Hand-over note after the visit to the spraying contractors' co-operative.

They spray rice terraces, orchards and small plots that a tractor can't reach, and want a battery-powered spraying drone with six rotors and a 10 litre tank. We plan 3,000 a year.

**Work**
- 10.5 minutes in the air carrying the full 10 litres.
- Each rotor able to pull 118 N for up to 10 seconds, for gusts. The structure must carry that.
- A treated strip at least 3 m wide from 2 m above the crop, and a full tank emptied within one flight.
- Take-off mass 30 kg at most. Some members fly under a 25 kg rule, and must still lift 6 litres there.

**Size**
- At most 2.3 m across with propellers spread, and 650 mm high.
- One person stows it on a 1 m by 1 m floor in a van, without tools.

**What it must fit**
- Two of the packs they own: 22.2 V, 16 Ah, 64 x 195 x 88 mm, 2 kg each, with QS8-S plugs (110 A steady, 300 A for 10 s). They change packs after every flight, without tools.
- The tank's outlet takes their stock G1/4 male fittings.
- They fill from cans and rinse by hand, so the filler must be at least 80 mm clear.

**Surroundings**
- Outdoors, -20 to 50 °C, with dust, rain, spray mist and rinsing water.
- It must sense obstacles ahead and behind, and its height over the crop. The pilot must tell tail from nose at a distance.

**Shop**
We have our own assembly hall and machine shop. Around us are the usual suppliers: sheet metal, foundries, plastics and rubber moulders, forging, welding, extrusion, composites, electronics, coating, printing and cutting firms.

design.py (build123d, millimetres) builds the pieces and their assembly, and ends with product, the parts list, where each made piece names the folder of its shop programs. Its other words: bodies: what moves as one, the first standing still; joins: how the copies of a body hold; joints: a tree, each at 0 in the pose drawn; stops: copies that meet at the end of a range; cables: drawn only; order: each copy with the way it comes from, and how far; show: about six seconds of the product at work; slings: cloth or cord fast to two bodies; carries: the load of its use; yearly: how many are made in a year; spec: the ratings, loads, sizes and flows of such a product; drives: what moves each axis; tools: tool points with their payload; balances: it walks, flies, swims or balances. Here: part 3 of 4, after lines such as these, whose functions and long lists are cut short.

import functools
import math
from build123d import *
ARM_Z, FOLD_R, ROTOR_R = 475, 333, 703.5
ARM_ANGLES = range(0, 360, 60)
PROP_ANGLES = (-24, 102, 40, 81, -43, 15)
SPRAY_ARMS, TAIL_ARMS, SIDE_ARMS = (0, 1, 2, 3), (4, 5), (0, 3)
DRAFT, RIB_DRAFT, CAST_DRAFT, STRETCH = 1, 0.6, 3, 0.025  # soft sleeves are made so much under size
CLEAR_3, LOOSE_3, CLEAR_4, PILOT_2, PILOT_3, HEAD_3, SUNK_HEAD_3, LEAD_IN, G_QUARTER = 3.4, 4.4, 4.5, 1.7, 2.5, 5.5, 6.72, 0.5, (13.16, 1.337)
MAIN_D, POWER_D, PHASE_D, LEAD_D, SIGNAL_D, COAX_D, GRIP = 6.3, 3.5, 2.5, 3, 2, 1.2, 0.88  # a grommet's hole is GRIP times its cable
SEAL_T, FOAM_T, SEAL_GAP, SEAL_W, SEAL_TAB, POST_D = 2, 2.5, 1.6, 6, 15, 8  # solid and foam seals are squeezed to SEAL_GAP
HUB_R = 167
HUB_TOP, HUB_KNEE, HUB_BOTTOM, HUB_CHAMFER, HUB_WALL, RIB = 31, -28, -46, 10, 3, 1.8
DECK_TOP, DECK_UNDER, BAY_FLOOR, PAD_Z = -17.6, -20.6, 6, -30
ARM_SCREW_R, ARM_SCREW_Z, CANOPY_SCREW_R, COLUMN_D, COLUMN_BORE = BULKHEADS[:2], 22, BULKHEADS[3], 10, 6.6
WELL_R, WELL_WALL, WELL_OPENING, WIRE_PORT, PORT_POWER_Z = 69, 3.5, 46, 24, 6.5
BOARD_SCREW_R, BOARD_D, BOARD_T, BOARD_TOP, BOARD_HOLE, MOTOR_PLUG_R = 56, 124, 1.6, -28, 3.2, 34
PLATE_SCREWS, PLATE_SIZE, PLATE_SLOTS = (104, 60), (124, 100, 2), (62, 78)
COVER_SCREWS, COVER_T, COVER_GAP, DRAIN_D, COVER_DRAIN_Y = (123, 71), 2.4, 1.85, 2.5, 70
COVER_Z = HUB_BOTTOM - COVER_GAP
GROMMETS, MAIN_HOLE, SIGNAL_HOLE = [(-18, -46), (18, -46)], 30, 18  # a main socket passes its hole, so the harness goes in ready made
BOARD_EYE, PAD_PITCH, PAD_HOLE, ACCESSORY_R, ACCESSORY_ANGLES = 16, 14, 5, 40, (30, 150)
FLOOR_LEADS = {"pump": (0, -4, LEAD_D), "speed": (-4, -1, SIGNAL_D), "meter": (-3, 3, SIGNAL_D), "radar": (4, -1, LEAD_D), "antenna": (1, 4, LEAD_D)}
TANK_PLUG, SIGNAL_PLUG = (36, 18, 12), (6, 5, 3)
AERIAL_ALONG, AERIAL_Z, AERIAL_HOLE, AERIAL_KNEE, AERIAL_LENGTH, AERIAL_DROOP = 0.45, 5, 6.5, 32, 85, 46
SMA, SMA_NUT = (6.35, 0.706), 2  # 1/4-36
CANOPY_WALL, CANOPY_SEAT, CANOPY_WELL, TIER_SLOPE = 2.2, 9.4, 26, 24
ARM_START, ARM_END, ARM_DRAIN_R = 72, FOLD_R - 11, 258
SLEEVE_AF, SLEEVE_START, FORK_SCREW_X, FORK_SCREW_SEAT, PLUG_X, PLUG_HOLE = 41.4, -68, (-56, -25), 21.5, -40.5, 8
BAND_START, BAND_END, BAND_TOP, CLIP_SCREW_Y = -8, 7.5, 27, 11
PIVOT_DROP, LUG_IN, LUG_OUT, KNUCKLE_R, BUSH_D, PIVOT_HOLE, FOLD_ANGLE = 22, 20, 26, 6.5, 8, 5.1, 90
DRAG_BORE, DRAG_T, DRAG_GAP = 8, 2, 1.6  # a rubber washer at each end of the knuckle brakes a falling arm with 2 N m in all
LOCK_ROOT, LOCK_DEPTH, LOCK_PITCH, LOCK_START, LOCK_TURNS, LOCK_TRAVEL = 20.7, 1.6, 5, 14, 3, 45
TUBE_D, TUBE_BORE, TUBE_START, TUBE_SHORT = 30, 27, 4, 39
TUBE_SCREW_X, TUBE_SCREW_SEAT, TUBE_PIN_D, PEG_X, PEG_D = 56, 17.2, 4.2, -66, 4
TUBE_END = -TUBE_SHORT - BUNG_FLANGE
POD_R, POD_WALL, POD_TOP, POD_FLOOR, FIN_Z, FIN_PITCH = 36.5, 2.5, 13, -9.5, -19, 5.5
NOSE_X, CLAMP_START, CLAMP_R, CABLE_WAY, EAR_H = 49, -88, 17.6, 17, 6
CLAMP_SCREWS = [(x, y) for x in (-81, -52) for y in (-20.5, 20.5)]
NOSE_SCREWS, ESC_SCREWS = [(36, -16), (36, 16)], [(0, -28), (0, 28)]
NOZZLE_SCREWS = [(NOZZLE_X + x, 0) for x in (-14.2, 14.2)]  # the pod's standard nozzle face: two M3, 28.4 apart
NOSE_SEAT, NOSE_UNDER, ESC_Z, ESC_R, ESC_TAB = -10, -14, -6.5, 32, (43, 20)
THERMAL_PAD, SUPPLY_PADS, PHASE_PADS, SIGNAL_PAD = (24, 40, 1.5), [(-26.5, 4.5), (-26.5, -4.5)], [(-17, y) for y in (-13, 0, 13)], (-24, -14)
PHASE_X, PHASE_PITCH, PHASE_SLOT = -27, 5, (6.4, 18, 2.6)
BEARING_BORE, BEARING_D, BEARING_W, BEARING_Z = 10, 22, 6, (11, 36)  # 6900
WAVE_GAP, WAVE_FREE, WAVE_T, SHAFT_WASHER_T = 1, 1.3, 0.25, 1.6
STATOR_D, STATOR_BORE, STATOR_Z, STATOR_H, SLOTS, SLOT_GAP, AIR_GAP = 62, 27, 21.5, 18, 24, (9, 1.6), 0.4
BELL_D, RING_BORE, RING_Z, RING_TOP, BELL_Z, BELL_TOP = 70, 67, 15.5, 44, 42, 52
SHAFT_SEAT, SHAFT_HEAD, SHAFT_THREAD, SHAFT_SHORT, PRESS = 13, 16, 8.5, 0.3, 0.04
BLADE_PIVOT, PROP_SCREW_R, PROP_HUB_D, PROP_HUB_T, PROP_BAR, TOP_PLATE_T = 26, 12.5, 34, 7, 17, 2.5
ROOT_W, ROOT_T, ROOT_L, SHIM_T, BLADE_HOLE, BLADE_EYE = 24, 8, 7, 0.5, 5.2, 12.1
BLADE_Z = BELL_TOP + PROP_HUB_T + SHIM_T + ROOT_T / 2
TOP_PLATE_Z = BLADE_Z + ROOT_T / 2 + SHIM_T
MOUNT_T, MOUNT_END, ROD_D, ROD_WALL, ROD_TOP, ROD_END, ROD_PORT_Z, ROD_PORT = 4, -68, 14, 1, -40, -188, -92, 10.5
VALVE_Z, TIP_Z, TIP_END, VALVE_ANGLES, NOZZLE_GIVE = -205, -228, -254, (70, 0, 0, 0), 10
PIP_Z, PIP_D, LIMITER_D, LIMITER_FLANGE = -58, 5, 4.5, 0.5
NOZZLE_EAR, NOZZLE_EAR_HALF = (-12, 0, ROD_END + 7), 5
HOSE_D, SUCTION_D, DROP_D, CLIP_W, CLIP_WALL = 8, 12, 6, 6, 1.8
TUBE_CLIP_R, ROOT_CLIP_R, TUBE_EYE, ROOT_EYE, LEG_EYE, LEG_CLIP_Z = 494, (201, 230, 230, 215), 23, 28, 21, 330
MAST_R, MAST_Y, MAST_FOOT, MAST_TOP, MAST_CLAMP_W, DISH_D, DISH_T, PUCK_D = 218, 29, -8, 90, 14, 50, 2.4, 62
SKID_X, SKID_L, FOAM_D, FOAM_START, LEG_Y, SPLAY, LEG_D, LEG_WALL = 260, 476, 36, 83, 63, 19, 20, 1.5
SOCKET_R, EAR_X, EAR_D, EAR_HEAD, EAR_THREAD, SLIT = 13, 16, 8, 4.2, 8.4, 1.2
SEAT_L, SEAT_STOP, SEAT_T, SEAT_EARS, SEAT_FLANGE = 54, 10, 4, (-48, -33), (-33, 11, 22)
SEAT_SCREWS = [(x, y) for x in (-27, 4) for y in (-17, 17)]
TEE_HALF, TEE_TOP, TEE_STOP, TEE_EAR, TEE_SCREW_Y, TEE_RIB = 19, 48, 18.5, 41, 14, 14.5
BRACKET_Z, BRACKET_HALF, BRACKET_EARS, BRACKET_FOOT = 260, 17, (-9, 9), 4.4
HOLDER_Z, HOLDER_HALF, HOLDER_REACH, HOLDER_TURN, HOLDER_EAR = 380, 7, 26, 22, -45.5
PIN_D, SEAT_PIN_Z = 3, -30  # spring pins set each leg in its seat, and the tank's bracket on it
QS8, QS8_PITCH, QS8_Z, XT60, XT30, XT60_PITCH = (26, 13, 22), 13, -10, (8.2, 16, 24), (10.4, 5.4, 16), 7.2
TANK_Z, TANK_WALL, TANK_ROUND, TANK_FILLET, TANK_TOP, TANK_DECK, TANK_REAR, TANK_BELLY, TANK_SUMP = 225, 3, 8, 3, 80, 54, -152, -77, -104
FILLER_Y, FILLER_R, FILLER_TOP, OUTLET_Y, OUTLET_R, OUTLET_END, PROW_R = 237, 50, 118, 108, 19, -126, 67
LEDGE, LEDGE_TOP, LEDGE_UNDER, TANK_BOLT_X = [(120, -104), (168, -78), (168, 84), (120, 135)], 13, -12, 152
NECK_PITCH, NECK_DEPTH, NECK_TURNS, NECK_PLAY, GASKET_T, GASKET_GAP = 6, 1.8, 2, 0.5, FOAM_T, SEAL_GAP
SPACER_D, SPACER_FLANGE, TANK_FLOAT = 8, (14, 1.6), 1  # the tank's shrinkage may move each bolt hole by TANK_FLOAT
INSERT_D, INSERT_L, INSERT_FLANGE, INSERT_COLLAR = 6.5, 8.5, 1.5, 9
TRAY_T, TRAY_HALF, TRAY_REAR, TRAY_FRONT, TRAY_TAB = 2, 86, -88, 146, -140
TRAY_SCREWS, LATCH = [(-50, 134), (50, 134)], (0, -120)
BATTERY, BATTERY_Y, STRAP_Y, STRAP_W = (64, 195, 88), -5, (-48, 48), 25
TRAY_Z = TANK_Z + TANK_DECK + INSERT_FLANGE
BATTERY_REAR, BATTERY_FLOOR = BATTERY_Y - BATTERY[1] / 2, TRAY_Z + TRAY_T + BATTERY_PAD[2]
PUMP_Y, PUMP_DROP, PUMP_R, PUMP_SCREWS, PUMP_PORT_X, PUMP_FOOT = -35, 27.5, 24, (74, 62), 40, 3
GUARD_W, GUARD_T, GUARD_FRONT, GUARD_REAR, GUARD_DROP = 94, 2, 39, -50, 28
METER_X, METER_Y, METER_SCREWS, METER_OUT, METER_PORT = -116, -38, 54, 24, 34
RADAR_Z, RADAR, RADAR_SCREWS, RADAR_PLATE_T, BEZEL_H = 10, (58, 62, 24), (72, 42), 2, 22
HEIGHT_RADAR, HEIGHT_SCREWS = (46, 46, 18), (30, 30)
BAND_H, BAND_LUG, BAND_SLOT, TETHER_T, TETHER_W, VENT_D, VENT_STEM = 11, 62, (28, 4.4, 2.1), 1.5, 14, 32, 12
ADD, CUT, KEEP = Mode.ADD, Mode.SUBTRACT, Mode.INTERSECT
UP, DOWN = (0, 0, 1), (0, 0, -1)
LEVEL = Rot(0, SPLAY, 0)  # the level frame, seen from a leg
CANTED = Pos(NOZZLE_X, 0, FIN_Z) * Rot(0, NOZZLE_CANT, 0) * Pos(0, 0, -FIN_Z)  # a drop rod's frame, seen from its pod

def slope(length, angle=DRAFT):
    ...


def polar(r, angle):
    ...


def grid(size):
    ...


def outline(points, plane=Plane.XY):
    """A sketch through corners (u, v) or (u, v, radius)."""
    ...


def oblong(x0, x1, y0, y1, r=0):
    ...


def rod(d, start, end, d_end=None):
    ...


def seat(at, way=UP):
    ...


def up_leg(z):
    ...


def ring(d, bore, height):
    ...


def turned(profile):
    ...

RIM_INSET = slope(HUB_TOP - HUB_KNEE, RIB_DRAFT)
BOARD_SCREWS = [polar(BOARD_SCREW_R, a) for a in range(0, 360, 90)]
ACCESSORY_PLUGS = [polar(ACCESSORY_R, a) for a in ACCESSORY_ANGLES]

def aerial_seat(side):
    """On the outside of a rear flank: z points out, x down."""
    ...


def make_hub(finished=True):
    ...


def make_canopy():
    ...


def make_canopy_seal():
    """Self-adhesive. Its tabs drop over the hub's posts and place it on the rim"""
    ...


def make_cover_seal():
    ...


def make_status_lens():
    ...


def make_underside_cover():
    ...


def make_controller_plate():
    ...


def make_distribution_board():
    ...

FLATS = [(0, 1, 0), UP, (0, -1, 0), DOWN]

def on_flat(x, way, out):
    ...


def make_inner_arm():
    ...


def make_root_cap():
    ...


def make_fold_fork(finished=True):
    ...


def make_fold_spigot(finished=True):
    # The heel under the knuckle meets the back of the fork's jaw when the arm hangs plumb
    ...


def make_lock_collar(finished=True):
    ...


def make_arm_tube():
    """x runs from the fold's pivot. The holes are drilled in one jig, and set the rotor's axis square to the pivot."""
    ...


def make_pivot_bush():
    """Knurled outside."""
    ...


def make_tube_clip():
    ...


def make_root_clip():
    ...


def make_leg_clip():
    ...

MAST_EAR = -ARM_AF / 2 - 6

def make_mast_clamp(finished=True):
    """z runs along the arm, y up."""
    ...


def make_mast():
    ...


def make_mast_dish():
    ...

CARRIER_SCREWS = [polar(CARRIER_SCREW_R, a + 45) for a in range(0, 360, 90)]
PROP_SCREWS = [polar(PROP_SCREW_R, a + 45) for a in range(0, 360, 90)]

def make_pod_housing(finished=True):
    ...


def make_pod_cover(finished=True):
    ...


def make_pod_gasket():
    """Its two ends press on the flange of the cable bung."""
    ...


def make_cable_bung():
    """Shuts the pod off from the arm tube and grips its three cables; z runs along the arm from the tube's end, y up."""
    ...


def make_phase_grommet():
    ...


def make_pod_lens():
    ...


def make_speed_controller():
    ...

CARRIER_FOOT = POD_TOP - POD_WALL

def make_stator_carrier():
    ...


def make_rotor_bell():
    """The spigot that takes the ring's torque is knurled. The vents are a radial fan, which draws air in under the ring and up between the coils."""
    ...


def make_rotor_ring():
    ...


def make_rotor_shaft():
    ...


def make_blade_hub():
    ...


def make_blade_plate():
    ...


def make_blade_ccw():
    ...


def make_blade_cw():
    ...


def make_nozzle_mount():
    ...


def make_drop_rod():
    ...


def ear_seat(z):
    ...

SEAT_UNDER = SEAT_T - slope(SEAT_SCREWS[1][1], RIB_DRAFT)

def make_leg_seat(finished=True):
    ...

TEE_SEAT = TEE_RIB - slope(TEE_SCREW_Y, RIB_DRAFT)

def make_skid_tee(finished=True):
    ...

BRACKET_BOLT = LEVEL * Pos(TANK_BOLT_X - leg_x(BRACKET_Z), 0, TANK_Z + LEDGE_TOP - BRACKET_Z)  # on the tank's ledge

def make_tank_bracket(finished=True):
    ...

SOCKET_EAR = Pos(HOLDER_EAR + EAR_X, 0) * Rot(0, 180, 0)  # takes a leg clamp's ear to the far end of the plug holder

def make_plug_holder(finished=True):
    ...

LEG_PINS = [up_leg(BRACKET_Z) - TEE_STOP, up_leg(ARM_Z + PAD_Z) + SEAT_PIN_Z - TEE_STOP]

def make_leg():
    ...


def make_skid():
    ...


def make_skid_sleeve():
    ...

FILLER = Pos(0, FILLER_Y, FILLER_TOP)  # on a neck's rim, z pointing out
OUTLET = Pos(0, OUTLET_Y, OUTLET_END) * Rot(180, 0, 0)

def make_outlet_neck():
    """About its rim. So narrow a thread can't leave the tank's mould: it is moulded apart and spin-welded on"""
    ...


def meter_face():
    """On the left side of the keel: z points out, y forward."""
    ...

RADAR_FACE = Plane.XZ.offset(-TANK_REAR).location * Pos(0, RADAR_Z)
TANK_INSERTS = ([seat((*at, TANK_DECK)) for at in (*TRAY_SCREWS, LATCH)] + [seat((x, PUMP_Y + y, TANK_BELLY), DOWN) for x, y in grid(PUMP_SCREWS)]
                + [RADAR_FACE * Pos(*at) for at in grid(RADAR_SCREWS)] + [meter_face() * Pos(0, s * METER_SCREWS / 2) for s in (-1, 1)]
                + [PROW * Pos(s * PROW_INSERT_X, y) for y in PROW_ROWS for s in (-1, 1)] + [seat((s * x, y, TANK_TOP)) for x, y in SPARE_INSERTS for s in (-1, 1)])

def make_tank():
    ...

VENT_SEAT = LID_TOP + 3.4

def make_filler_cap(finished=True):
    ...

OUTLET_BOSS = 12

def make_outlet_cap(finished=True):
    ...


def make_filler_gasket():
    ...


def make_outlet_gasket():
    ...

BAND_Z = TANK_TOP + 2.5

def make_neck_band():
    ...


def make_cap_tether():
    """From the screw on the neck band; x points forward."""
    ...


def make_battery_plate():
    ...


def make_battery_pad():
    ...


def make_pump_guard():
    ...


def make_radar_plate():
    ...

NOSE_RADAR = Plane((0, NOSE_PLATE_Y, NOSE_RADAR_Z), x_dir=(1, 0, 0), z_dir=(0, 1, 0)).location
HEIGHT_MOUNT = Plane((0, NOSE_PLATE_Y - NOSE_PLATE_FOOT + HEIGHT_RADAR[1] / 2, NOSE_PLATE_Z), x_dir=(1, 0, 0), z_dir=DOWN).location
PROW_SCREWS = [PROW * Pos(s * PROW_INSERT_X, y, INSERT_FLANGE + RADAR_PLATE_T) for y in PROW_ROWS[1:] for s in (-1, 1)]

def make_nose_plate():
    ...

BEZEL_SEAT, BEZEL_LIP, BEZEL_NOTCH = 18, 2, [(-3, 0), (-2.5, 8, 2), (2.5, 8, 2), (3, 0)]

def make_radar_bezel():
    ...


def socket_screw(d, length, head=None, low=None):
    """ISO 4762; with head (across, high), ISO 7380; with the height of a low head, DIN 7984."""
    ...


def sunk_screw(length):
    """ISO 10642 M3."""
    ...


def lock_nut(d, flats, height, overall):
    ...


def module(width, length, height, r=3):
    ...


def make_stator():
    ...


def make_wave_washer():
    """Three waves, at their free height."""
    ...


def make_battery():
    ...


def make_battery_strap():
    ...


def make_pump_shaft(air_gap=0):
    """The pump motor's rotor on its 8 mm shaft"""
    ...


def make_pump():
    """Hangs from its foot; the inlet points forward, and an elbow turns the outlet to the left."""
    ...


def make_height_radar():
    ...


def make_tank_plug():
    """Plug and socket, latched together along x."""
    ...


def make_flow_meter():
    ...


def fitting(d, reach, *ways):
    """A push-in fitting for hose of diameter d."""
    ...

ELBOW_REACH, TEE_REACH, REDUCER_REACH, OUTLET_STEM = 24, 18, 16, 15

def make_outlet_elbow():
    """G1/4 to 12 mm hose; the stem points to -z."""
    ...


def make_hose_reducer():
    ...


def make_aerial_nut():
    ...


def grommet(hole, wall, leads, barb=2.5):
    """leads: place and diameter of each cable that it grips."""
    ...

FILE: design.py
def make_nozzle_body():
    """A slit collar holds it on the rod. With the screw slack it draws off on its hose, which bares the push-in inlet."""
    ear, across = Vector(NOZZLE_EAR), Vector(0, NOZZLE_EAR_HALF)
    with BuildPart() as part:
        revolve(outline([(3, ROD_END + 3), (5, ROD_END + 3), (5, ROD_END), (ROD_D / 2, ROD_END), (ROD_D / 2, ROD_END + 12 - LEAD_IN), (ROD_D / 2 + LEAD_IN, ROD_END + 12),
                         (9.5, ROD_END + 12), (9.5, ROD_END - 4), (8.5, ROD_END - 5),
                         (8.5, TIP_Z + 6), (11, TIP_Z + 5), (11, TIP_Z), (8, TIP_Z), (8, TIP_Z - 9), (3, TIP_Z - 9)], Plane.XZ), Axis.Z)
        extrude(outline(oblong(ear.X - 3.5, -ROD_D / 2 - 0.2, ear.Z - 3.5, ear.Z + 3.5, 2), Plane.XZ), NOZZLE_EAR_HALF, both=True)
        extrude(outline(oblong(ear.X - 4, 1 - ROD_D / 2, ROD_END + 1, ROD_END + 12), Plane.XZ), SLIT / 2, both=True, mode=CUT)
        add([rod(CLEAR_3, ear, ear + across), rod(PILOT_3, ear, ear - across)], mode=CUT)
        # The anti-drip valve
        revolve(outline([(-5, 0), (-5, 7), (-15, 7), (-15, 12), (-29, 12, 1.5), (-29, 7), (-42, 6.5, 1), (-42, 0)], Plane.XY.offset(VALVE_Z)),
                Axis((0, 0, VALVE_Z), (1, 0, 0)))
    return part.part


def make_nozzle_tip():
    with BuildPart() as part:
        revolve(outline([(8, TIP_Z), (12, TIP_Z), (12, TIP_Z - 14, 2), (7.5, TIP_Z - 17), (6, TIP_END, 2), (0.6, TIP_END), (3, TIP_Z - 9), (8, TIP_Z - 9)],
                        Plane.XZ), Axis.Z)
        with Locations((0, 0, TIP_Z - 6)), PolarLocations(13.5, 2):
            Box(6, 3, 12)
    return part.part


def make_aerial():
    out, down = polar(AERIAL_LENGTH, AERIAL_DROOP)
    with BuildPart() as part:
        add([rod(10, (0, 0, SMA_NUT), (0, 0, AERIAL_KNEE)), rod(9.6, (0, 0, AERIAL_KNEE), (down, 0, AERIAL_KNEE + out), 7)])
        with Locations((0, 0, AERIAL_KNEE)):
            Sphere(5.6)
        add(rod(SMA[0], (0, 0, 0), (0, 0, 10)), mode=CUT)
    return part.part


def stop_angle():
    """How far a blade folds before the round edge of its root meets the head of a hub screw."""
    x, y = polar(PROP_SCREW_R, 45)
    x -= BLADE_PIVOT
    return round(math.degrees(math.atan2(y, x) - math.asin((ROOT_W + HEAD_3 - 0.8) / 2 / math.hypot(x, y))) - 0.1, 1)


# ---- Places
HUB, TANK = Pos(0, 0, ARM_Z), Pos(0, 0, TANK_Z)
ALONG = Plane.YZ.location  # turns a piece's z along the arm and its y up
ARMS = [HUB * Rot(0, 0, a) for a in ARM_ANGLES]
FOLDS = [arm * Pos(FOLD_R, 0) for arm in ARMS]
PODS = [arm * Pos(ROTOR_R, 0) for arm in ARMS]
ROTORS = [pod * Rot(0, 0, prop - a) for pod, prop, a in zip(PODS, PROP_ANGLES, ARM_ANGLES)]
PIVOTS = [[rotor * Rot(0, 0, a) * Pos(BLADE_PIVOT, 0) for a in (0, 180)] for rotor in ROTORS]
NOZZLES = [PODS[i] for i in SPRAY_ARMS]
VALVES = [pod * CANTED * Rot(0, 0, a) for pod, a in zip(NOZZLES, VALVE_ANGLES)]
SKIDS = [Rot(0, 0, a) * Pos(SKID_X, 0, FOAM_D / 2) * Rot(0, -SPLAY, 0) for a in (0, 180)]
LEGS = [skid * Pos(0, y) for skid in SKIDS for y in (-LEG_Y, LEG_Y)]
REAR_LEGS = [(LEGS[0], 1), (LEGS[3], -1)]
SEATS = [leg * Pos(0, 0, up_leg(ARM_Z + PAD_Z)) for leg in LEGS]
BRACKETS = [leg * Pos(0, 0, up_leg(BRACKET_Z)) for leg in LEGS]
HOLDERS = [leg * Pos(0, 0, up_leg(HOLDER_Z)) * Rot(0, 0, side * (90 + HOLDER_TURN)) for leg, side in REAR_LEGS]
LEG_CLIPS = [leg * Pos(0, 0, up_leg(LEG_CLIP_Z)) * Rot(0, 0, 90 - side * 40) for leg, side in REAR_LEGS]
MAST = ARMS[0] * Pos(MAST_R, MAST_Y)
DECK = HUB * Pos(0, 0, HUB_TOP + PLATE_SIZE[2])
GUARD = TANK * Pos(0, PUMP_Y, TANK_BELLY - INSERT_FLANGE)
PUMP = GUARD * Pos(0, 0, -GUARD_T)
METER = TANK * meter_face() * Pos(0, 0, INSERT_FLANGE)
RADAR_MOUNT = TANK * RADAR_FACE * Pos(0, 0, INSERT_FLANGE + RADAR_PLATE_T)
RADARS = [RADAR_MOUNT, TANK * NOSE_RADAR]
# All leads to the tank part at two connectors under the hub
TANK_PLUGS = [Pos(-90, 14, 402), Pos(90, 0, 402) * Rot(0, 0, 180)]
TETHER = TANK * Pos(0, FILLER_Y + BAND_LUG, BAND_Z + BAND_H) * Rot(0, 0, 90)
OUTLET_ELBOW = TANK * OUTLET * Pos(0, 0, OUTLET_BOSS + OUTLET_STEM)
# The elbow, tees and reducers hang on their hoses, which the clips carry
HOSE_ELBOW = Pos(-216, METER_Y, 202)
HOSE_TEES = [Pos(-146, -78, 160) * Rot(0, -30, 0)] + [Rot(0, 0, a) * Pos(160, 0, 392) * Rot(0, -70, 0) * Rot(90, 0, 0) for a in (0, 180)]
REDUCERS = [pod * CANTED * Pos(-55, 0, -54) * Rot(0, 22, 0) for pod in NOZZLES]
AVIONICS = {"Flight controller": (DECK, (46, 70, 22)), "Power module": (DECK * Pos(-40, 0), (26, 46, 15)), "Receiver": (DECK * Pos(40, 0), (28, 46, 13)),
            "CAN hub": (HUB * Pos(0, 128, BAY_FLOOR), (50, 28, 12)), "Status lamp": (HUB * Pos(0, -149, BAY_FLOOR), (26, 14, 24))}
# The keyed sockets of each unit: place in the hub, and the way that the lead leaves
SOCKETS = {
    "Flight controller": {**{f"throttle {i}": ((sx * 23, -29, 44), (sx, 0, 0)) for i, sx in zip(SIDE_ARMS, (1, -1))},
                          **{f"throttle {i}": ((x, y, 44), (0, y, 0)) for i, (x, y) in zip((4, 2, 5, 1), grid((32, 70)))},
                          "speed": ((-8, -35, 44), (0, -1, 0)), "lamp": ((0, -35, 44), (0, -1, 0)), "meter": ((-8, 35, 44), (0, 1, 0)),
                          "CAN": ((0, 35, 44), (0, 1, 0)), "antenna": ((8, 35, 44), (0, 1, 0)), "supply": ((-14, 24, 55), UP), "radio": ((14, 24, 55), UP)},
    "Power module": {"battery": ((-38, 23, 42), (0, 1, 0)), "supply": ((-38, 14, 48), UP)},
    "Receiver": {"radio": ((38, 14, 46), UP), "aerial 1": ((47, -23, 40), (0, -1, 0)), "aerial -1": ((40, -23, 40), (0, -1, 0))},
    "CAN hub": {"CAN": ((0, 124, BAY_FLOOR + 12), UP), "radar": ((14, 124, BAY_FLOOR + 12), UP)},
    "Status lamp": {"lamp": ((0, -142, 18), (0, 1, 0))},
}


def avionics_unit(name):
    """A unit with the plugs of its leads in their sockets."""
    place, size = AVIONICS[name]
    with BuildPart() as part:
        add([module(*size)] + [place.inverse() * HUB * seat(*socket) * module(*SIGNAL_PLUG, 1) for socket in SOCKETS[name].values()])
    return part.part


if __name__ == "__main__":
    m3x8, m3x10, m3x12, m3x14, m3x16, m3x35 = (socket_screw(3, length) for length in (8, 10, 12, 14, 16, 35))
    m3x6, m3_button = (socket_screw(3, length, (5.7, 1.65)) for length in (6, 8))
    m4x8, m4x10, m4x12 = (socket_screw(4, length, (7.6, 2.2)) for length in (8, 10, 12))
    m2x6, m4x25, m4x30, m6x40 = socket_screw(2, 6), socket_screw(4, 25), socket_screw(4, 30), socket_screw(6, 40)
    m5x18, m5x60 = socket_screw(5, 18, (9.5, 2.75)), socket_screw(5, 60, low=3.5)
    m3_nut, m4_nut, m5_nut, m6_nut, aerial_nut = lock_nut(3, 5.5, 2.4, 3.9), lock_nut(4, 7, 3.2, 5), lock_nut(5, 8, 4.7, 6.2), lock_nut(6, 10, 5.2, 7), make_aerial_nut()
    thrust_washer, shim, seal_washer = ring(12, 4.3, SHAFT_WASHER_T), ring(PROP_BAR, BLADE_EYE, SHIM_T), ring(7, 3.2, SHIM_T)
    leg_pin, blade_bush = ring(PIN_D, PIN_D - 1.2, 2 * SOCKET_R), ring(BLADE_EYE - 0.1, 5.1, ROOT_T + 2 * SHIM_T)
    spacer_top, (flange_d, flange_t) = LEDGE_TOP - LEDGE_UNDER + BRACKET_FOOT, SPACER_FLANGE
    spacer = turned([(3.1, -flange_t), (flange_d / 2, -flange_t), (flange_d / 2, 0), (SPACER_D / 2, 0), (SPACER_D / 2, spacer_top - 1), (SPACER_D / 2 - 0.3, spacer_top),
                     (3.1, spacer_top)])
    limiter = turned([(1.6, LIMITER_FLANGE), (3.3, LIMITER_FLANGE), (3.3, 0), (LIMITER_D / 2, 0), (LIMITER_D / 2, -MOUNT_T), (1.6, -MOUNT_T)])
    hub_insert = turned([(1.5, 0), (2, 0), (2, -6), (1.5, -6)])
    tank_insert = turned([(2, INSERT_FLANGE), (INSERT_COLLAR / 2, INSERT_FLANGE), (INSERT_COLLAR / 2, 0), (INSERT_D / 2, 0), (INSERT_D / 2, 2 - INSERT_L),
                          (INSERT_D / 2 - LEAD_IN, 1 - INSERT_L), (2, 1 - INSERT_L)])
    inner_ring = turned([(BEARING_BORE / 2, 0), (6.9, 0), (6.9, 1.98), (6.4, 1.98), (6.4, 4.02), (6.9, 4.02), (6.9, BEARING_W), (BEARING_BORE / 2, BEARING_W)])
    outer_ring = turned([(BEARING_D / 2, 0), (7.2, 0), (7.2, 2), (6.42, 2), (6.42, 4), (7.2, 4), (7.2, BEARING_W), (BEARING_D / 2, BEARING_W)])
    bearing_spacer, wave_washer = ring(SHAFT_SEAT, BEARING_BORE + 0.1, BEARING_Z[1] - BEARING_Z[0] - BEARING_W), make_wave_washer()
    drag_washer, tube_pin, m3_sunk = ring(2 * KNUCKLE_R, DRAG_BORE, DRAG_T), ring(TUBE_PIN_D, 3, TUBE_D), sunk_screw(8)
    blind_plug = turned([(0, 1.6), (5.8, 1.2), (6, 0), (PLUG_HOLE / 2 + 0.15, 0), (PLUG_HOLE / 2 + 0.15, -6), (0, -6)])
    skid_plug = turned([(0, 3), (LEG_D / 2, 3, 2), (LEG_D / 2, 0), (LEG_D / 2 - LEG_WALL + 0.25, 0), (LEG_D / 2 - LEG_WALL + 0.25, -11),
                        (8, -12), (6.5, -12), (6.5, 0), (0, 0)])

    main_grommet = grommet(MAIN_HOLE, COVER_T, [(s * PAD_PITCH / 2, 0, MAIN_D) for s in (-1, 1)])
    port_grommet = grommet(WIRE_PORT, ARM_START - WELL_R + 0.2, [(0, 0, SIGNAL_D), *[(s * XT60_PITCH / 2, PORT_POWER_Z, POWER_D) for s in (-1, 1)]], 1)
    mast_grommet = turned([(GRIP * LEAD_D / 2, -1.5), (7.5, -1.5, 1), (7.5, 0), (6.2, 0), (6.2, 8), (5.5, 9), (4, 9), (4, 1.5), (GRIP * LEAD_D / 2, 1.5)])
    aerial_socket = turned([(0, 8), (SMA[0] / 2, 8), (SMA[0] / 2, -3.6), (4.5, -3.6), (4.5, -5.6), (2, -5.6), (2, -8), (0, -8)])
    puck = turned([(0, 0), (DISH_D / 2, 0), (PUCK_D / 2, 5, 1.5), (PUCK_D / 2 - 1, 10, 3), (22, 12), (21, 13.5), (0, 15)])
    vent = turned([(1, 5), (VENT_D / 2, 4.5, 1.5), (VENT_D / 2, 0), (VENT_STEM / 2 + 0.25, 0), (VENT_STEM / 2 + 0.25, -6), (7, -6), (5.5, -9), (1, -9)])
    strainer = turned([(0, -18), (9, -18, 3), (12.5, GASKET_GAP), (10.5, GASKET_GAP), (8.4, -17.4, 2.5), (0, -17.4)])
    thumb_screw = turned([(0, 9.5), (8, 9.5, 0.6), (8, 6, 0.6), (4, 6), (4, 0), (2, 0), (2, -10), (0, -10)])
    with BuildPart() as radar:
        add([module(*RADAR, 4), module(RADAR[0] + 2.2, RADAR[1] + 2.2, BEZEL_H - BEZEL_LIP + 0.7, 4.8)])
    inner_arm, root_cap, fork, spigot, collar, bush = make_inner_arm(), make_root_cap(), make_fold_fork(), make_fold_spigot(), make_lock_collar(), make_pivot_bush()
    tube, housing, cover, pod_lens, controller = make_arm_tube(), make_pod_housing(), make_pod_cover(), make_pod_lens(), make_speed_controller()
    carrier, stator, bell, rotor_ring, shaft = make_stator_carrier(), make_stator(), make_rotor_bell(), make_rotor_ring(), make_rotor_shaft()
    pod_gasket, bung, phase_grommet = make_pod_gasket(), make_cable_bung(), make_phase_grommet()
    magnets, thermal_pad = ring(RING_BORE - 0.1, STATOR_D + 2 * AIR_GAP, STATOR_H), module(*THERMAL_PAD[:2], THERMAL_PAD[2] + 0.5, 1)
    blade_hub, blade_plate, blade_cw, blade_ccw = make_blade_hub(), make_blade_plate(), make_blade_cw(), make_blade_ccw()
    mount, drop_rod, nozzle_body, nozzle_tip = make_nozzle_mount(), make_drop_rod(), make_nozzle_body(), make_nozzle_tip()
    tube_clip, root_clip, leg_clip, aerial = make_tube_clip(), make_root_clip(), make_leg_clip(), make_aerial()
    leg_seat, leg, tee, skid, sleeve, bracket, holder = make_leg_seat(), make_leg(), make_skid_tee(), make_skid(), make_skid_sleeve(), make_tank_bracket(), make_plug_holder()
    battery, strap, qs8, xt60, xt30 = make_battery(), make_battery_strap(), module(*QS8, 1), module(*XT60, 1), module(*XT30, 1)
    hose_tee, reducer, bezel, tank_plug = fitting(HOSE_D, TEE_REACH, UP, DOWN, (1, 0, 0)), make_hose_reducer(), make_radar_bezel(), make_tank_plug()
    unit = {name: place * avionics_unit(name) for name, (place, _) in AVIONICS.items()}

    assembly = Compound(children=[
        HUB * make_hub(),  # Hub-1
        HUB * Pos(0, 0, HUB_TOP + SEAL_GAP) * make_canopy(),  # Canopy-1
        HUB * Pos(0, 0, HUB_TOP) * make_canopy_seal(),  # Canopy seal-1
        *[arm * Pos(CANOPY_SCREW_R, 0, HUB_TOP + SEAL_GAP) * hub_insert for arm in ARMS],  # Canopy insert
        *[arm * Pos(CANOPY_SCREW_R, 0, HUB_TOP + SEAL_GAP + CANOPY_SEAT) * seal_washer for arm in ARMS],  # Canopy washer
        *[arm * Pos(CANOPY_SCREW_R, 0, HUB_TOP + SEAL_GAP + CANOPY_SEAT + SHIM_T) * m3x16 for arm in ARMS],  # Canopy screw
        HUB * Plane.XZ.offset(HUB_R - RIM_INSET - HUB_WALL - 0.3).location * make_status_lens(),  # Status lens-1
        HUB * Pos(0, 0, COVER_Z) * make_underside_cover(),  # Underside cover-1
        HUB * Pos(0, 0, COVER_Z) * make_cover_seal(),  # Cover seal-1
        *[HUB * seat((*at, COVER_Z - COVER_T), DOWN) * m3x10 for at in grid(COVER_SCREWS)],  # Cover screw
        *[HUB * Pos(*at, COVER_Z) * main_grommet for at in GROMMETS],  # Grommet
        HUB * Pos(0, 0, COVER_Z) * grommet(SIGNAL_HOLE, COVER_T, FLOOR_LEADS.values()),  # Signal grommet-1
        *[arm * Pos(ARM_START, 0) * ALONG * port_grommet for arm in ARMS],  # Port grommet
        HUB * Pos(0, 0, BOARD_TOP - BOARD_T) * make_distribution_board(),  # Distribution board-1
        *[HUB * seat((*at, BOARD_TOP - BOARD_T), DOWN) * m3x8 for at in BOARD_SCREWS],  # Board screw
        *[arm * Pos(MOTOR_PLUG_R, 0, BOARD_TOP) * xt60 for arm in ARMS],  # Motor plug
        *[HUB * Pos(*at, BOARD_TOP) * xt30 for at in ACCESSORY_PLUGS],  # Accessory plug
        HUB * Pos(0, 0, HUB_TOP) * make_controller_plate(),  # Controller plate-1
        *[DECK * Pos(*at) * m3x10 for at in grid(PLATE_SCREWS)],  # Plate screw
        unit["Flight controller"],  # Flight controller-1
        unit["Power module"],  # Power module-1
        unit["Receiver"],  # Receiver-1
        unit["CAN hub"],  # CAN hub-1
        unit["Status lamp"],  # Status lamp-1
        *[HUB * aerial_seat(side).location * aerial_socket for side in (1, -1)],  # Aerial socket
        *[HUB * aerial_seat(side).location * aerial_nut for side in (1, -1)],  # Aerial nut
        *[HUB * aerial_seat(side).location * aerial for side in (1, -1)],  # Aerial
        *[arm * Pos(ARM_START, 0) * inner_arm for arm in ARMS],  # Inner arm
        *[arm * seat(on_flat(r, way, ARM_SCREW_Z), way) * m3x8 for arm in ARMS for way in (UP, DOWN) for r in ARM_SCREW_R],  # Arm screw
        *[arm * Pos(HUB_R, 0) * ALONG * root_cap for arm in ARMS],  # Root cap
        *[ARMS[i] * Pos(r, 0) * ALONG * root_clip for i, r in zip(SPRAY_ARMS, ROOT_CLIP_R)],  # Root hose clip
        ARMS[0] * Pos(MAST_R, 0) * ALONG * make_mast_clamp(),  # Mast clamp-1
        ARMS[0] * Pos(MAST_R, MAST_EAR, EAR_HEAD) * m3x14,  # Mast screw-1
        ARMS[0] * seat((MAST_R, MAST_EAR, -EAR_HEAD), DOWN) * m3_nut,  # Mast nut-1
        MAST * Pos(0, 0, MAST_FOOT) * make_mast(),  # Mast-1
        MAST * Pos(0, 0, MAST_FOOT - 3) * mast_grommet,  # Mast grommet-1
        MAST * Pos(0, 0, MAST_TOP) * make_mast_dish(),  # Mast dish-1
        MAST * Pos(0, 0, MAST_TOP + DISH_T) * puck,  # Satellite antenna-1
        *[fold * fork for fold in FOLDS],  # Fold fork
        *[fold * seat(on_flat(x, way, FORK_SCREW_SEAT), way) * m3_button for fold in FOLDS for way in FLATS for x in FORK_SCREW_X],  # Fork screw
        *[fold * Pos(0, s * CLIP_SCREW_Y, BAND_TOP - slope(CLIP_SCREW_Y, RIB_DRAFT)) * m2x6 for fold in FOLDS for s in (1, -1)],  # Pad screw
        *[fold * seat((PLUG_X, s * SLEEVE_AF / 2, 0), (0, s, 0)) * blind_plug for fold in FOLDS for s in (1, -1)],  # Blind plug
        *[fold * seat((0, s * LUG_OUT, -PIVOT_DROP), (0, -s, 0)) * bush for fold in FOLDS for s in (1, -1)],  # Pivot bush
        *[fold * seat((0, LUG_OUT, -PIVOT_DROP), (0, 1, 0)) * m5x60 for fold in FOLDS],  # Pivot bolt
        *[fold * seat((0, -LUG_OUT, -PIVOT_DROP), (0, -1, 0)) * m5_nut for fold in FOLDS],  # Pivot nut
        *[fold * spigot for fold in FOLDS],  # Fold spigot
        *[fold * seat((0, s * (LUG_IN - DRAG_GAP), -PIVOT_DROP), (0, s, 0)) * drag_washer for fold in FOLDS for s in (1, -1)],  # Drag washer
        *[fold * ALONG * collar for fold in FOLDS],  # Lock collar
        *[fold * tube for fold in FOLDS],  # Arm tube
        *[fold * seat((TUBE_SCREW_X, -TUBE_D / 2, 0), (0, 1, 0)) * tube_pin for fold in FOLDS],  # Tube pin
        *[fold * seat((TUBE_SCREW_X, s * TUBE_SCREW_SEAT, 0), (0, s, 0)) * m3_sunk for fold in FOLDS for s in (1, -1)],  # Tube screw
        *[ARMS[i] * Pos(TUBE_CLIP_R, 0) * ALONG * tube_clip for i in SPRAY_ARMS],  # Tube hose clip
        *[pod * housing for pod in PODS],  # Pod housing
        *[pod * cover for pod in PODS],  # Pod cover
        *[pod * pod_gasket for pod in PODS],  # Pod gasket
        *[pod * Pos(TUBE_END, 0) * ALONG * bung for pod in PODS],  # Cable bung
        *[pod * Pos(PHASE_X, 0) * phase_grommet for pod in PODS],  # Phase grommet
        *[pod * Pos(*at, EAR_H) * m3x12 for pod in PODS for at in CLAMP_SCREWS],  # Pod clamp screw
        *[pod * seat((*at, NOSE_SEAT), DOWN) * m3x16 for pod in PODS for at in NOSE_SCREWS],  # Pod nose screw
        *[PODS[i] * Pos(NOSE_X - POD_WALL - 0.7, 0) * ALONG * pod_lens for i in SPRAY_ARMS],  # Pod lens
        *[PODS[i] * Pos(NOSE_X - POD_WALL - 0.7, 0) * ALONG * pod_lens for i in TAIL_ARMS],  # Tail pod lens
        *[pod * Pos(0, 0, ESC_Z - THERMAL_PAD[2]) * thermal_pad for pod in PODS],  # Thermal pad
        *[pod * Pos(0, 0, ESC_Z) * controller for pod in PODS],  # Speed controller
        *[pod * seat((*at, ESC_Z), DOWN) * m3_button for pod in PODS for at in ESC_SCREWS],  # Controller screw
        *[pod * carrier for pod in PODS],  # Stator carrier
        *[pod * seat((*at, CARRIER_FOOT), DOWN) * m3x6 for pod in PODS for at in CARRIER_SCREWS],  # Carrier screw
        *[pod * Pos(0, 0, STATOR_Z) * stator for pod in PODS],  # Motor stator
        *[pod * Pos(0, 0, z) * outer_ring for pod in PODS for z in BEARING_Z],  # Bearing outer ring
        *[pod * Pos(0, 0, z) * inner_ring for pod in PODS for z in BEARING_Z],  # Bearing inner ring
        *[pod * Pos(0, 0, BEARING_Z[0] + BEARING_W) * bearing_spacer for pod in PODS],  # Bearing spacer
        *[pod * Pos(0, 0, BEARING_Z[1] - WAVE_GAP) * wave_washer for pod in PODS],  # Wave washer
        *[rotor * shaft for rotor in ROTORS],  # Rotor shaft
        *[rotor * bell for rotor in ROTORS],  # Rotor bell
        *[rotor * rotor_ring for rotor in ROTORS],  # Rotor ring
        *[rotor * Pos(0, 0, STATOR_Z) * magnets for rotor in ROTORS],  # Rotor magnets
        *[rotor * Pos(0, 0, BEARING_Z[0] - SHAFT_WASHER_T) * thrust_washer for rotor in ROTORS],  # Shaft washer
        *[rotor * seat((0, 0, BEARING_Z[0] - SHAFT_WASHER_T), DOWN) * m4x8 for rotor in ROTORS],  # Shaft screw
        *[rotor * Pos(0, 0, BELL_TOP) * blade_hub for rotor in ROTORS],  # Blade hub
        *[rotor * Pos(*at, BELL_TOP + PROP_HUB_T) * m3x14 for rotor in ROTORS for at in PROP_SCREWS],  # Hub screw
        *[pivot * Pos(0, 0, BELL_TOP + PROP_HUB_T) * blade_bush for pair in PIVOTS for pivot in pair],  # Blade bush
        *[pivot * Pos(0, 0, BLADE_Z) * blade_cw for pair in PIVOTS[::2] for pivot in pair],  # Propeller blade CW
        *[pivot * Pos(0, 0, BLADE_Z) * blade_ccw for pair in PIVOTS[1::2] for pivot in pair],  # Propeller blade CCW
        *[pivot * Pos(0, 0, z) * shim for pair in PIVOTS for z in (BELL_TOP + PROP_HUB_T, TOP_PLATE_Z - SHIM_T) for pivot in pair],  # Friction washer
        *[rotor * Pos(0, 0, TOP_PLATE_Z) * blade_plate for rotor in ROTORS],  # Clamp plate
        *[pivot * Pos(0, 0, TOP_PLATE_Z + TOP_PLATE_T) * m5x18 for pair in PIVOTS for pivot in pair],  # Blade bolt
        *[pod * mount for pod in NOZZLES],  # Nozzle mount
        *[pod * seat((*at, FIN_Z - MOUNT_T), DOWN) * limiter for pod in NOZZLES for at in NOZZLE_SCREWS],  # Mount spacer
        *[pod * seat((*at, FIN_Z - MOUNT_T - LIMITER_FLANGE), DOWN) * m3x10 for pod in NOZZLES for at in NOZZLE_SCREWS],  # Mount screw
        *[pod * CANTED * drop_rod for pod in NOZZLES],  # Drop rod
        *[place * nozzle_body for place in VALVES],  # Nozzle body
        *[place * Pos(*NOZZLE_EAR) * seat((0, NOZZLE_EAR_HALF, 0), (0, 1, 0)) * m3x10 for place in VALVES],  # Nozzle screw
        *[pod * CANTED * nozzle_tip for pod in NOZZLES],  # Nozzle tip
        *[place * leg_seat for place in SEATS],  # Leg seat
        *[place * LEVEL * seat((*at, -SEAT_UNDER), DOWN) * m3x12 for place in SEATS for at in SEAT_SCREWS],  # Seat screw
        *[place * ear_seat(z) * m3x12 for place in SEATS for z in SEAT_EARS],  # Seat clamp screw
        *[place * Pos(0, 0, TEE_STOP) * leg for place in LEGS],  # Leg
        *[place * seat((0, -SOCKET_R, TEE_STOP + z), (0, 1, 0)) * leg_pin for place in LEGS for z in LEG_PINS],  # Leg pin
        *[place * tee for place in LEGS],  # Skid tee
        *[place * ear_seat(TEE_EAR) * m3x12 for place in LEGS],  # Tee clamp screw
        *[place * seat((TEE_SEAT, s * TEE_SCREW_Y, 0), (1, 0, 0)) * m3x35 for place in LEGS for s in (-1, 1)],  # Skid screw
        *[place * seat((-TEE_SEAT, s * TEE_SCREW_Y, 0), (-1, 0, 0)) * m3_nut for place in LEGS for s in (-1, 1)],  # Skid nut
        *[place * skid for place in SKIDS],  # Skid
        *[place * seat((0, s * FOAM_START, 0), (0, s, 0)) * sleeve for place in SKIDS for s in (-1, 1)],  # Skid sleeve
        *[place * seat((0, s * SKID_L / 2, 0), (0, s, 0)) * skid_plug for place in SKIDS for s in (-1, 1)],  # Skid plug
        *[place * bracket for place in BRACKETS],  # Tank bracket
        *[place * ear_seat(z) * m3x12 for place in BRACKETS for z in BRACKET_EARS],  # Bracket clamp screw
        *[place * BRACKET_BOLT * Pos(0, 0, BRACKET_FOOT) * Rot(0, 0, 30) * m6_nut for place in BRACKETS],  # Tank nut
        *[place * BRACKET_BOLT * Pos(0, 0, LEDGE_UNDER - LEDGE_TOP) * spacer for place in BRACKETS],  # Tank spacer
        *[place * BRACKET_BOLT * seat((0, 0, LEDGE_UNDER - LEDGE_TOP - flange_t), DOWN) * m6x40 for place in BRACKETS],  # Tank bolt
        *[place * holder for place in HOLDERS],  # Plug holder
        *[place * ear_seat(0) * m3x12 for place in HOLDERS],  # Holder clamp screw
        *[place * SOCKET_EAR * ear_seat(0) * m3x12 for place in HOLDERS],  # Socket clamp screw
        *[place * Pos(-HOLDER_REACH, 0, QS8_Z) * qs8 for place in HOLDERS],  # Main socket
        *[place * Pos(-HOLDER_REACH, 0, QS8_Z) * Rot(180, 0, 0) * qs8 for place in HOLDERS],  # Battery plug
        *[place * leg_clip for place in LEG_CLIPS],  # Leg hose clip
        TANK * make_tank(),  # Tank-1
        *[TANK * place * tank_insert for place in TANK_INSERTS],  # Tank insert
        TANK * FILLER * make_filler_cap(),  # Filler cap-1
        TANK * FILLER * Pos(0, 0, GASKET_GAP - GASKET_T) * make_filler_gasket(),  # Filler gasket-1
        TANK * FILLER * Pos(0, 0, VENT_SEAT) * vent,  # Vent valve-1
        TANK * Pos(0, FILLER_Y, BAND_Z) * make_neck_band(),  # Neck band-1
        TETHER * make_cap_tether(),  # Cap tether-1
        TETHER * Pos(0, 0, TETHER_T) * m3x10,  # Tether screw-1
        TANK * OUTLET * make_outlet_neck(),  # Outlet neck-1
        TANK * OUTLET * make_outlet_cap(),  # Outlet cap-1
        TANK * OUTLET * Pos(0, 0, GASKET_GAP - GASKET_T) * make_outlet_gasket(),  # Outlet gasket-1
        TANK * OUTLET * strainer,  # Strainer-1
        OUTLET_ELBOW * make_outlet_elbow(),  # Outlet elbow-1
        Pos(0, 0, TRAY_Z) * make_battery_plate(),  # Battery plate-1
        *[Pos(*at, TRAY_Z + TRAY_T) * m4x10 for at in TRAY_SCREWS],  # Battery plate screw
        Pos(*LATCH, TRAY_Z + TRAY_T) * thumb_screw,  # Thumb screw-1
        Pos(0, 0, TRAY_Z + TRAY_T) * make_battery_pad(),  # Battery pad-1
        *[Pos(s * (BATTERY[0] / 2 + 0.5), BATTERY_Y, BATTERY_FLOOR + BATTERY[2] / 2) * battery for s in (1, -1)],  # Battery
        *[Pos(0, y, TRAY_Z) * strap for y in STRAP_Y],  # Battery strap
        GUARD * make_pump_guard(),  # Pump guard-1
        PUMP * make_pump(),  # Pump-1
        PUMP * make_pump_shaft(),  # Pump shaft-1
        *[PUMP * seat((*at, -PUMP_FOOT), DOWN) * m4x12 for at in grid(PUMP_SCREWS)],  # Pump screw
        METER * make_flow_meter(),  # Flow meter-1
        *[METER * Pos(0, s * METER_SCREWS / 2, 3) * m4x10 for s in (-1, 1)],  # Meter screw
        RADAR_MOUNT * Pos(0, 0, -RADAR_PLATE_T) * make_radar_plate(),  # Radar plate-1
        *[place * radar.part for place in RADARS],  # Radar
        *[place * bezel for place in RADARS],  # Radar bezel
        *[RADAR_MOUNT * Pos(*at, BEZEL_SEAT) * m4x25 for at in grid(RADAR_SCREWS)],  # Radar screw
        TANK * make_nose_plate(),  # Nose plate-1
        *[TANK * place * m4x10 for place in PROW_SCREWS],  # Nose plate screw
        *[RADARS[1] * Pos(*at, BEZEL_SEAT) * m4x30 for at in grid(RADAR_SCREWS)],  # Nose radar screw
        *[RADARS[1] * seat((*at, -RADAR_PLATE_T), DOWN) * m4_nut for at in grid(RADAR_SCREWS)],  # Nose radar nut
        TANK * HEIGHT_MOUNT * make_height_radar(),  # Height radar-1
        *[TANK * HEIGHT_MOUNT * seat((*at, -RADAR_PLATE_T), DOWN) * m3_button for at in grid(HEIGHT_SCREWS)],  # Height radar screw
        *[place * tank_plug for place in TANK_PLUGS],  # Tank plug
        HOSE_ELBOW * fitting(SUCTION_D, ELBOW_REACH, (1, 0, 0), DOWN),  # Hose elbow-1
        *[place * hose_tee for place in HOSE_TEES],  # Hose tee
        *[place * reducer for place in REDUCERS],  # Hose reducer
    ])


# ---- The product
def made(folder, material, finish, **more):
    return {"folder": folder, "material": material, "finish": finish, **more}


def bought(name, material, finish, grams, *threads, **more):
    return {"bought": name, "material": material, "finish": finish, "grams": grams, **({"threads": threads} if threads else {}), **more}


def thread(male, d, pitch, start, end):
    return {"male": male, "d": d, "pitch": pitch, "from": [0, 0, start], "to": [0, 0, end]}


def standard(name):
    return {"bought": name, "material": STAINLESS, "finish": "stainless steel"}


def plastic_screw(length, d=3):
    return bought(f"thread-forming socket screw for plastics {d} x {length}, A2", STAINLESS, "stainless steel", round(d * d * (10 + length) / 180, 1),
                  thread(True, d, -round(0.44 * d, 1), 0, -length))


NYLON, STAINLESS = "PA6-GF30", "stainless steel 304"
BLACK, GREY, WHITE, ANODISED = "#1d1e20 plastic", "#45484c plastic", "#f4f4f0 plastic", "#1b1c1e anodised"
MOTOR = "frameless outer-rotor brushless motor 6218, 150 rpm/V, 48 V, 24 slots, 28 poles, sensorless"
PUMP_UNIT = "diaphragm pump with brushless motor and driver, 48 V 60 W, 5 L/min, 3.5 bar, elbow outlet"
NOZZLE = "flat fan nozzle 110-015 with anti-drip valve and bayonet cap, 6 mm push-in inlet"
MAIN_PLUG = "QS8-S anti-spark connector pair, 110 A, 300 A for 10 s"
# The foam of seals and gaskets is closed-cell EPDM
PIECES = {
    "Hub": made("hub", NYLON, BLACK),
    "Canopy": made("canopy", "ABS", "#0f6fe0 paint"),
    "Canopy seal": made("canopy_seal", "foam", "black rubber"),
    "Cover seal": made("cover_seal", "foam", "black rubber"),
    "Status lens": made("status_lens", "PC", "clear"),
    "Underside cover": made("underside_cover", NYLON, BLACK),
    "Distribution board": made("distribution_board", "FR4", "#1c6b3c plastic"),
    "Controller plate": made("controller_plate", "phenolic laminate", BLACK),
    "Inner arm": made("inner_arm", "aluminium 6063-T6", ANODISED),
    "Root cap": made("root_cap", "TPU", "#2b2c2e plastic"),
    "Root hose clip": made("root_clip", "TPU", BLACK),
    "Tube hose clip": made("tube_clip", "TPU", BLACK),
    "Leg hose clip": made("leg_clip", "TPU", BLACK),
    "Mast clamp": made("mast_clamp", NYLON, BLACK),
    "Mast": made("mast", "aluminium 6061-T6", ANODISED),
    "Mast dish": made("mast_dish", NYLON, BLACK),
    "Fold fork": made("fold_fork", NYLON, BLACK),
    "Fold spigot": made("fold_spigot", NYLON, BLACK),
    "Lock collar": made("lock_collar", NYLON, "#2b2c2e plastic"),
    "Pivot bush": made("pivot_bush", "brass C360", "brass"),
    "Pod housing": made("pod_housing", "aluminium A380", "#18191b paint"),
    "Pod cover": made("pod_cover", "aluminium A380", "#18191b paint"),
    "Pod gasket": made("pod_gasket", "silicone", "black rubber"),
    "Cable bung": made("cable_bung", "rubber EPDM", "black rubber"),
    "Phase grommet": made("phase_grommet", "silicone", "black rubber"),
    "Pod lens": made("pod_lens", "PC", "clear"),
    "Tail pod lens": made("pod_lens", "PC", "#ff4a30 plastic"),
    "Speed controller": made("speed_controller", "FR4", "#1c6b3c plastic"),
    "Stator carrier": made("stator_carrier", "aluminium 6061-T6", ANODISED),
    "Rotor shaft": made("rotor_shaft", "stainless steel 303", "stainless steel"),
    "Rotor bell": made("rotor_bell", "aluminium 6061-T6", ANODISED),
    "Rotor ring": made("rotor_ring", "mild steel S235", "#18191b paint"),
    "Blade hub": made("blade_hub", "aluminium 6061-T6", ANODISED),
    "Clamp plate": made("blade_plate", "aluminium 6061-T6", ANODISED),
    "Propeller blade CW": made("blade_cw", NYLON, "#3c4148 plastic"),
    "Propeller blade CCW": made("blade_ccw", NYLON, "#3c4148 plastic"),
    "Nozzle mount": made("nozzle_mount", "rubber EPDM", "black rubber"),
    "Drop rod": made("drop_rod", "aluminium 6061-T6", ANODISED),
    "Leg seat": made("leg_seat", NYLON, BLACK),
    "Leg": made("leg", "aluminium 6061-T6", ANODISED),
    "Skid tee": made("skid_tee", NYLON, BLACK),
    "Skid": made("skid", "aluminium 6061-T6", ANODISED),
    "Skid sleeve": made("skid_sleeve", "foam", "#343434 plastic"),
    "Tank bracket": made("tank_bracket", NYLON, BLACK),
    "Plug holder": made("plug_holder", NYLON, BLACK),
    "Tank": made("tank", "HDPE", "#f1f0ea plastic"),
    "Filler cap": made("filler_cap", "PP", BLACK),
    "Filler gasket": made("filler_gasket", "foam", "black rubber"),
    "Neck band": made("neck_band", "TPU", BLACK),
    "Cap tether": made("cap_tether", "PP", BLACK, flexible=True),
    "Outlet neck": made("outlet_neck", "HDPE", "#f1f0ea plastic"),

    "Outlet cap": made("outlet_cap", "PP", BLACK),
    "Outlet gasket": made("outlet_gasket", "foam", "black rubber"),
    "Battery plate": made("battery_plate", "aluminium 5052-H32", ANODISED),
    "Battery pad": made("battery_pad", "rubber CR", "black rubber"),
    "Pump guard": made("pump_guard", "aluminium 5052-H32", ANODISED),
    "Radar plate": made("radar_plate", "aluminium 5052-H32", ANODISED),
    "Nose plate": made("nose_plate", "aluminium 5052-H32", ANODISED),
    "Radar bezel": made("radar_bezel", NYLON, BLACK),
    "Arm tube": bought("roll-wrapped carbon fibre tube 30 x 27, cut to length and drilled", "carbon fibre", "#303338 plastic", 68),
    "Motor stator": bought(MOTOR, "electrical steel M270-35A", "copper", 255),
    "Rotor magnets": bought(MOTOR, "neodymium", "nickel", 50),
    # The bearings are sealed, with C3 play
    "Bearing outer ring": {"bought": "BEARING 6900"},
    "Bearing inner ring": {"bought": "BEARING 6900"},
    "Bearing spacer": bought("ground spacer 10.1 x 13 x 19, A2", STAINLESS, "stainless steel", 7.8),
    "Wave washer": bought("wave spring washer for a 22 mm bearing seat, 25 N at 1 mm", "stainless spring steel 301", "stainless steel", 0.3, flexible=True),
    "Drag washer": bought("rubber washer 8 x 13 x 2, 70 Shore A", "rubber NBR", "black rubber", 0.2),
    "Tube pin": {"bought": "STANDOFF M3x30"},
    "Thermal pad": bought("thermal pad 24 x 40 x 2, 5 W/mK", "silicone", "#8a8d90 plastic", 5),
    "Flight controller": bought("agricultural flight controller with IMU and barometer, 5 V 3 W", "aluminium 6061-T6", "dark grey paint", 87),
    "Power module": bought("power module 12-60 V to 5 V 5 A, with voltage sensor", "ABS", GREY, 41),
    "Receiver": bought("radio receiver 2.4 GHz, 5 V 1 W", "ABS", BLACK, 20),
    "CAN hub": bought("CAN hub, 5 V, six ports", "ABS", GREY, 25),
    "Status lamp": bought("status LED module 5 V 1 W", "PC", WHITE, 14),
    "Satellite antenna": bought("GNSS antenna with compass, 5 V 0.5 W", "ASA", WHITE, 45),
    "Radar": bought("obstacle radar 24 GHz, CAN, 5 V 2 W", "ASA", "#b4b3b0 plastic", 95),
    "Height radar": bought("terrain-following radar 24 GHz, CAN, 5 V 1.5 W", "ASA", "#b4b3b0 plastic", 55,
                           *({"male": False, "d": 3, "pitch": 0.5, "from": (*at, 0), "to": (*at, 8)} for at in grid(HEIGHT_SCREWS))),
    "Tank plug": bought("sealed keyed inline connector pair, 8 poles, 60 V 5 A", "PA6", BLACK, 9),
    "Aerial": bought("whip aerial 2.4 GHz, SMA", "ASA", BLACK, 11, thread(False, *SMA, SMA_NUT, 10)),
    "Aerial socket": bought("SMA bulkhead socket with pigtail", "brass C360", "gold", 4, thread(True, *SMA, -3, 8)),
    "Aerial nut": bought("SMA panel nut 1/4-36", "brass C360", "gold", 0.4, thread(False, *SMA, 0, SMA_NUT)),
    "Battery": bought("lithium polymer battery 6S 22.2 V 16 Ah 25C, with protection and thermistor", "ABS", "#3a3c3c plastic", 2000),
    "Main socket": bought(MAIN_PLUG, "PA6", "#e8b81c plastic", 19),
    "Battery plug": bought(MAIN_PLUG, "PA6", "#e8b81c plastic", 19),
    "Motor plug": bought("XT60 board connector with its plug, 60 A", "PA6", "#e8b81c plastic", 7),
    "Accessory plug": bought("XT30 board connector with its plug, 15 A", "PA6", "#e8b81c plastic", 2),
    "Battery strap": bought("hook and loop battery strap 25 x 600", "fabric", "#141416 plastic", 14, flexible=True),
    "Pump": bought(PUMP_UNIT, NYLON, BLACK, 300),
    "Pump shaft": bought(PUMP_UNIT, STAINLESS, "steel", 90),
    "Flow meter": bought("turbine flow meter 5 V, 0.3 to 8 L/min, 12 mm push-in", "PA6", BLACK, 50),
    "Nozzle body": bought(NOZZLE, NYLON, BLACK, 25),
    "Nozzle tip": bought(NOZZLE, "PP", "#0ea060 plastic", 7),
    "Vent valve": bought("umbrella vent valve, push-in 12 mm", "TPE", BLACK, 4),
    "Strainer": bought("thimble strainer, 50 mesh filter", "PP", WHITE, 2),
    "Outlet elbow": bought("push-in swivel elbow G1/4 x 12", "PA6", BLACK, 18, thread(True, *G_QUARTER, -OUTLET_STEM, -OUTLET_STEM - 8)),
    "Hose elbow": bought("push-in elbow 12", "acetal (POM)", BLACK, 14),
    "Hose tee": bought("push-in tee 8", "acetal (POM)", BLACK, 9),
    "Hose reducer": bought("push-in reducer 8 to 6", "acetal (POM)", "#59607a plastic", 5),
    "Grommet": bought("slit rubber grommet for a 30 mm hole, pierced for two cables", "rubber EPDM", "black rubber", 3.4),
    "Port grommet": bought("slit rubber grommet for a 24 mm hole, pierced for three cables", "rubber EPDM", "black rubber", 2.9),
    "Signal grommet": bought("slit rubber grommet for an 18 mm hole, pierced for five cables", "rubber EPDM", "black rubber", 1.5),
    "Mast grommet": bought("slit rubber grommet for a 12 mm bore and a 3 mm cable", "rubber EPDM", "black rubber", 1),
    "Blind plug": bought("rubber blind plug 8", "rubber EPDM", "black rubber", 0.5),
    "Skid plug": bought("rubber tube plug 20 x 1.5", "rubber EPDM", "black rubber", 2),
    # The blade bolt clamps the bush, which is 0.2 shorter than the root with its two washers; these are drawn as squeezed
    "Friction washer": bought("PTFE washer 12.1 x 17 x 0.6", "PTFE", WHITE, 0.2),
    "Blade bush": bought("spacer 5.1 x 12 x 9, anodised", "aluminium 6061-T6", ANODISED, 2.3),
    "Shaft washer": bought("thick washer DIN 7349 M4, A2", STAINLESS, "stainless steel", 1.2),
    "Tank insert": bought("headed knurled heat-set insert M4 x 7.5 for a 6.5 hole, A2", STAINLESS, "stainless steel", 2, thread(False, 4, 0.7, INSERT_FLANGE, 1 - INSERT_L)),
    "Thumb screw": bought("knurled thumb screw DIN 464 M4 x 10, A2", STAINLESS, "stainless steel", 9, thread(True, 4, 0.7, 0, -10)),
    "Pivot bolt": bought("low head cap screw DIN 7984 M5 x 60, A2", STAINLESS, "stainless steel", 10, thread(True, 5, 0.8, -44, -60)),
    "Blade bolt": bought("button head screw ISO 7380 M5 x 18, 10.9, thread lock", "alloy steel 42CrMo4", "zinc steel", 3.4, thread(True, 5, 0.8, 0, -18)),
    # The tank's bolts, at 3 N m, clamp their spacers and no plastic
    "Tank spacer": bought("flanged spacer 6.2 x 8 x 29.4, flange 14, A2", STAINLESS, "stainless steel", 6.2),
    "Leg pin": bought("spring pin ISO 8752 3 x 26, A2", STAINLESS, "stainless steel", 0.9),
    "Mount spacer": bought("flanged spacer 3.2 x 4.5 x 4, A2", STAINLESS, "stainless steel", 0.4),
    "Canopy washer": {"bought": "NYLON M3"},
    "Pad screw": plastic_screw(6, 2),
    "Canopy insert": {"bought": "INSERT M3x6"},
    # Every screw in a tapped hole of the arms, pods and rotors is set with medium thread lock
    **{name: standard(size) for size, names in {
        "ISO4762 M3x8": ["Arm screw"], "ISO4762 M3x10": ["Mount screw"], "ISO4762 M3x12": ["Pod clamp screw"],
        "ISO4762 M3x14": ["Mast screw", "Hub screw"], "ISO4762 M3x16": ["Canopy screw", "Pod nose screw"], "ISO4762 M3x35": ["Skid screw"],
        "ISO7380 M3x6": ["Carrier screw"], "ISO7380 M3x8": ["Fork screw", "Controller screw", "Height radar screw"], "ISO7380 M4x8": ["Shaft screw"],
        "ISO7380 M4x10": ["Battery plate screw", "Meter screw", "Nose plate screw"], "ISO7380 M4x12": ["Pump screw"],
        "ISO10642 M3x8": ["Tube screw"], "ISO4762 M4x25": ["Radar screw"], "ISO4762 M4x30": ["Nose radar screw"], "ISO4762 M6x40": ["Tank bolt"],
        "ISO10511 M3": ["Mast nut", "Skid nut"], "ISO10511 M4": ["Nose radar nut"], "ISO7040 M5": ["Pivot nut"], "ISO7040 M6": ["Tank nut"]}.items() for name in names},
    **{name: plastic_screw(length) for length, names in {
        8: ["Board screw"], 10: ["Cover screw", "Plate screw", "Tether screw", "Nozzle screw"],
        12: ["Seat screw", "Seat clamp screw", "Tee clamp screw", "Bracket clamp screw", "Holder clamp screw", "Socket clamp screw"]}.items() for name in names},
}


def copies(piece, each=1, which=0):
    """The copies of a piece that belong to arm, leg or side number `which`."""
    return [f"{piece}-{which * each + k + 1}" for k in range(each)]


def point(place, at=(0, 0, 0)):
    return [round(v, 3) for v in (place * Pos(*at)).position]


def way(place, along):
    return [round(v, 5) for v in (place * Pos(*along)).position - place.position]


def put(names, along=UP, travel=40, place=HUB, **more):
    return {"put": [names] if isinstance(names, str) else names, "from": way(place, along), "travel": travel, **more}


def group(name, first, *steps):
    return {"group": name, "steps": [{"put": [first]}, *steps]}


OUT, INWARD, LEFT, RIGHT = (1, 0, 0), (-1, 0, 0), (0, 1, 0), (0, -1, 0)
UNLOCKED, BLADE_FOLD, CAP_TURNS = 360 * LOCK_TRAVEL / LOCK_PITCH, stop_angle(), 1260
BOARD_PLUGS = copies("Motor plug", 6) + copies("Accessory plug", 2)
bodies = {"frame": ["Hub-1"], "pump shaft": ["Pump shaft-1"], "filler cap": ["Filler cap-1", "Filler gasket-1", "Vent valve-1"]}
joints, drives, stops = [], [], []
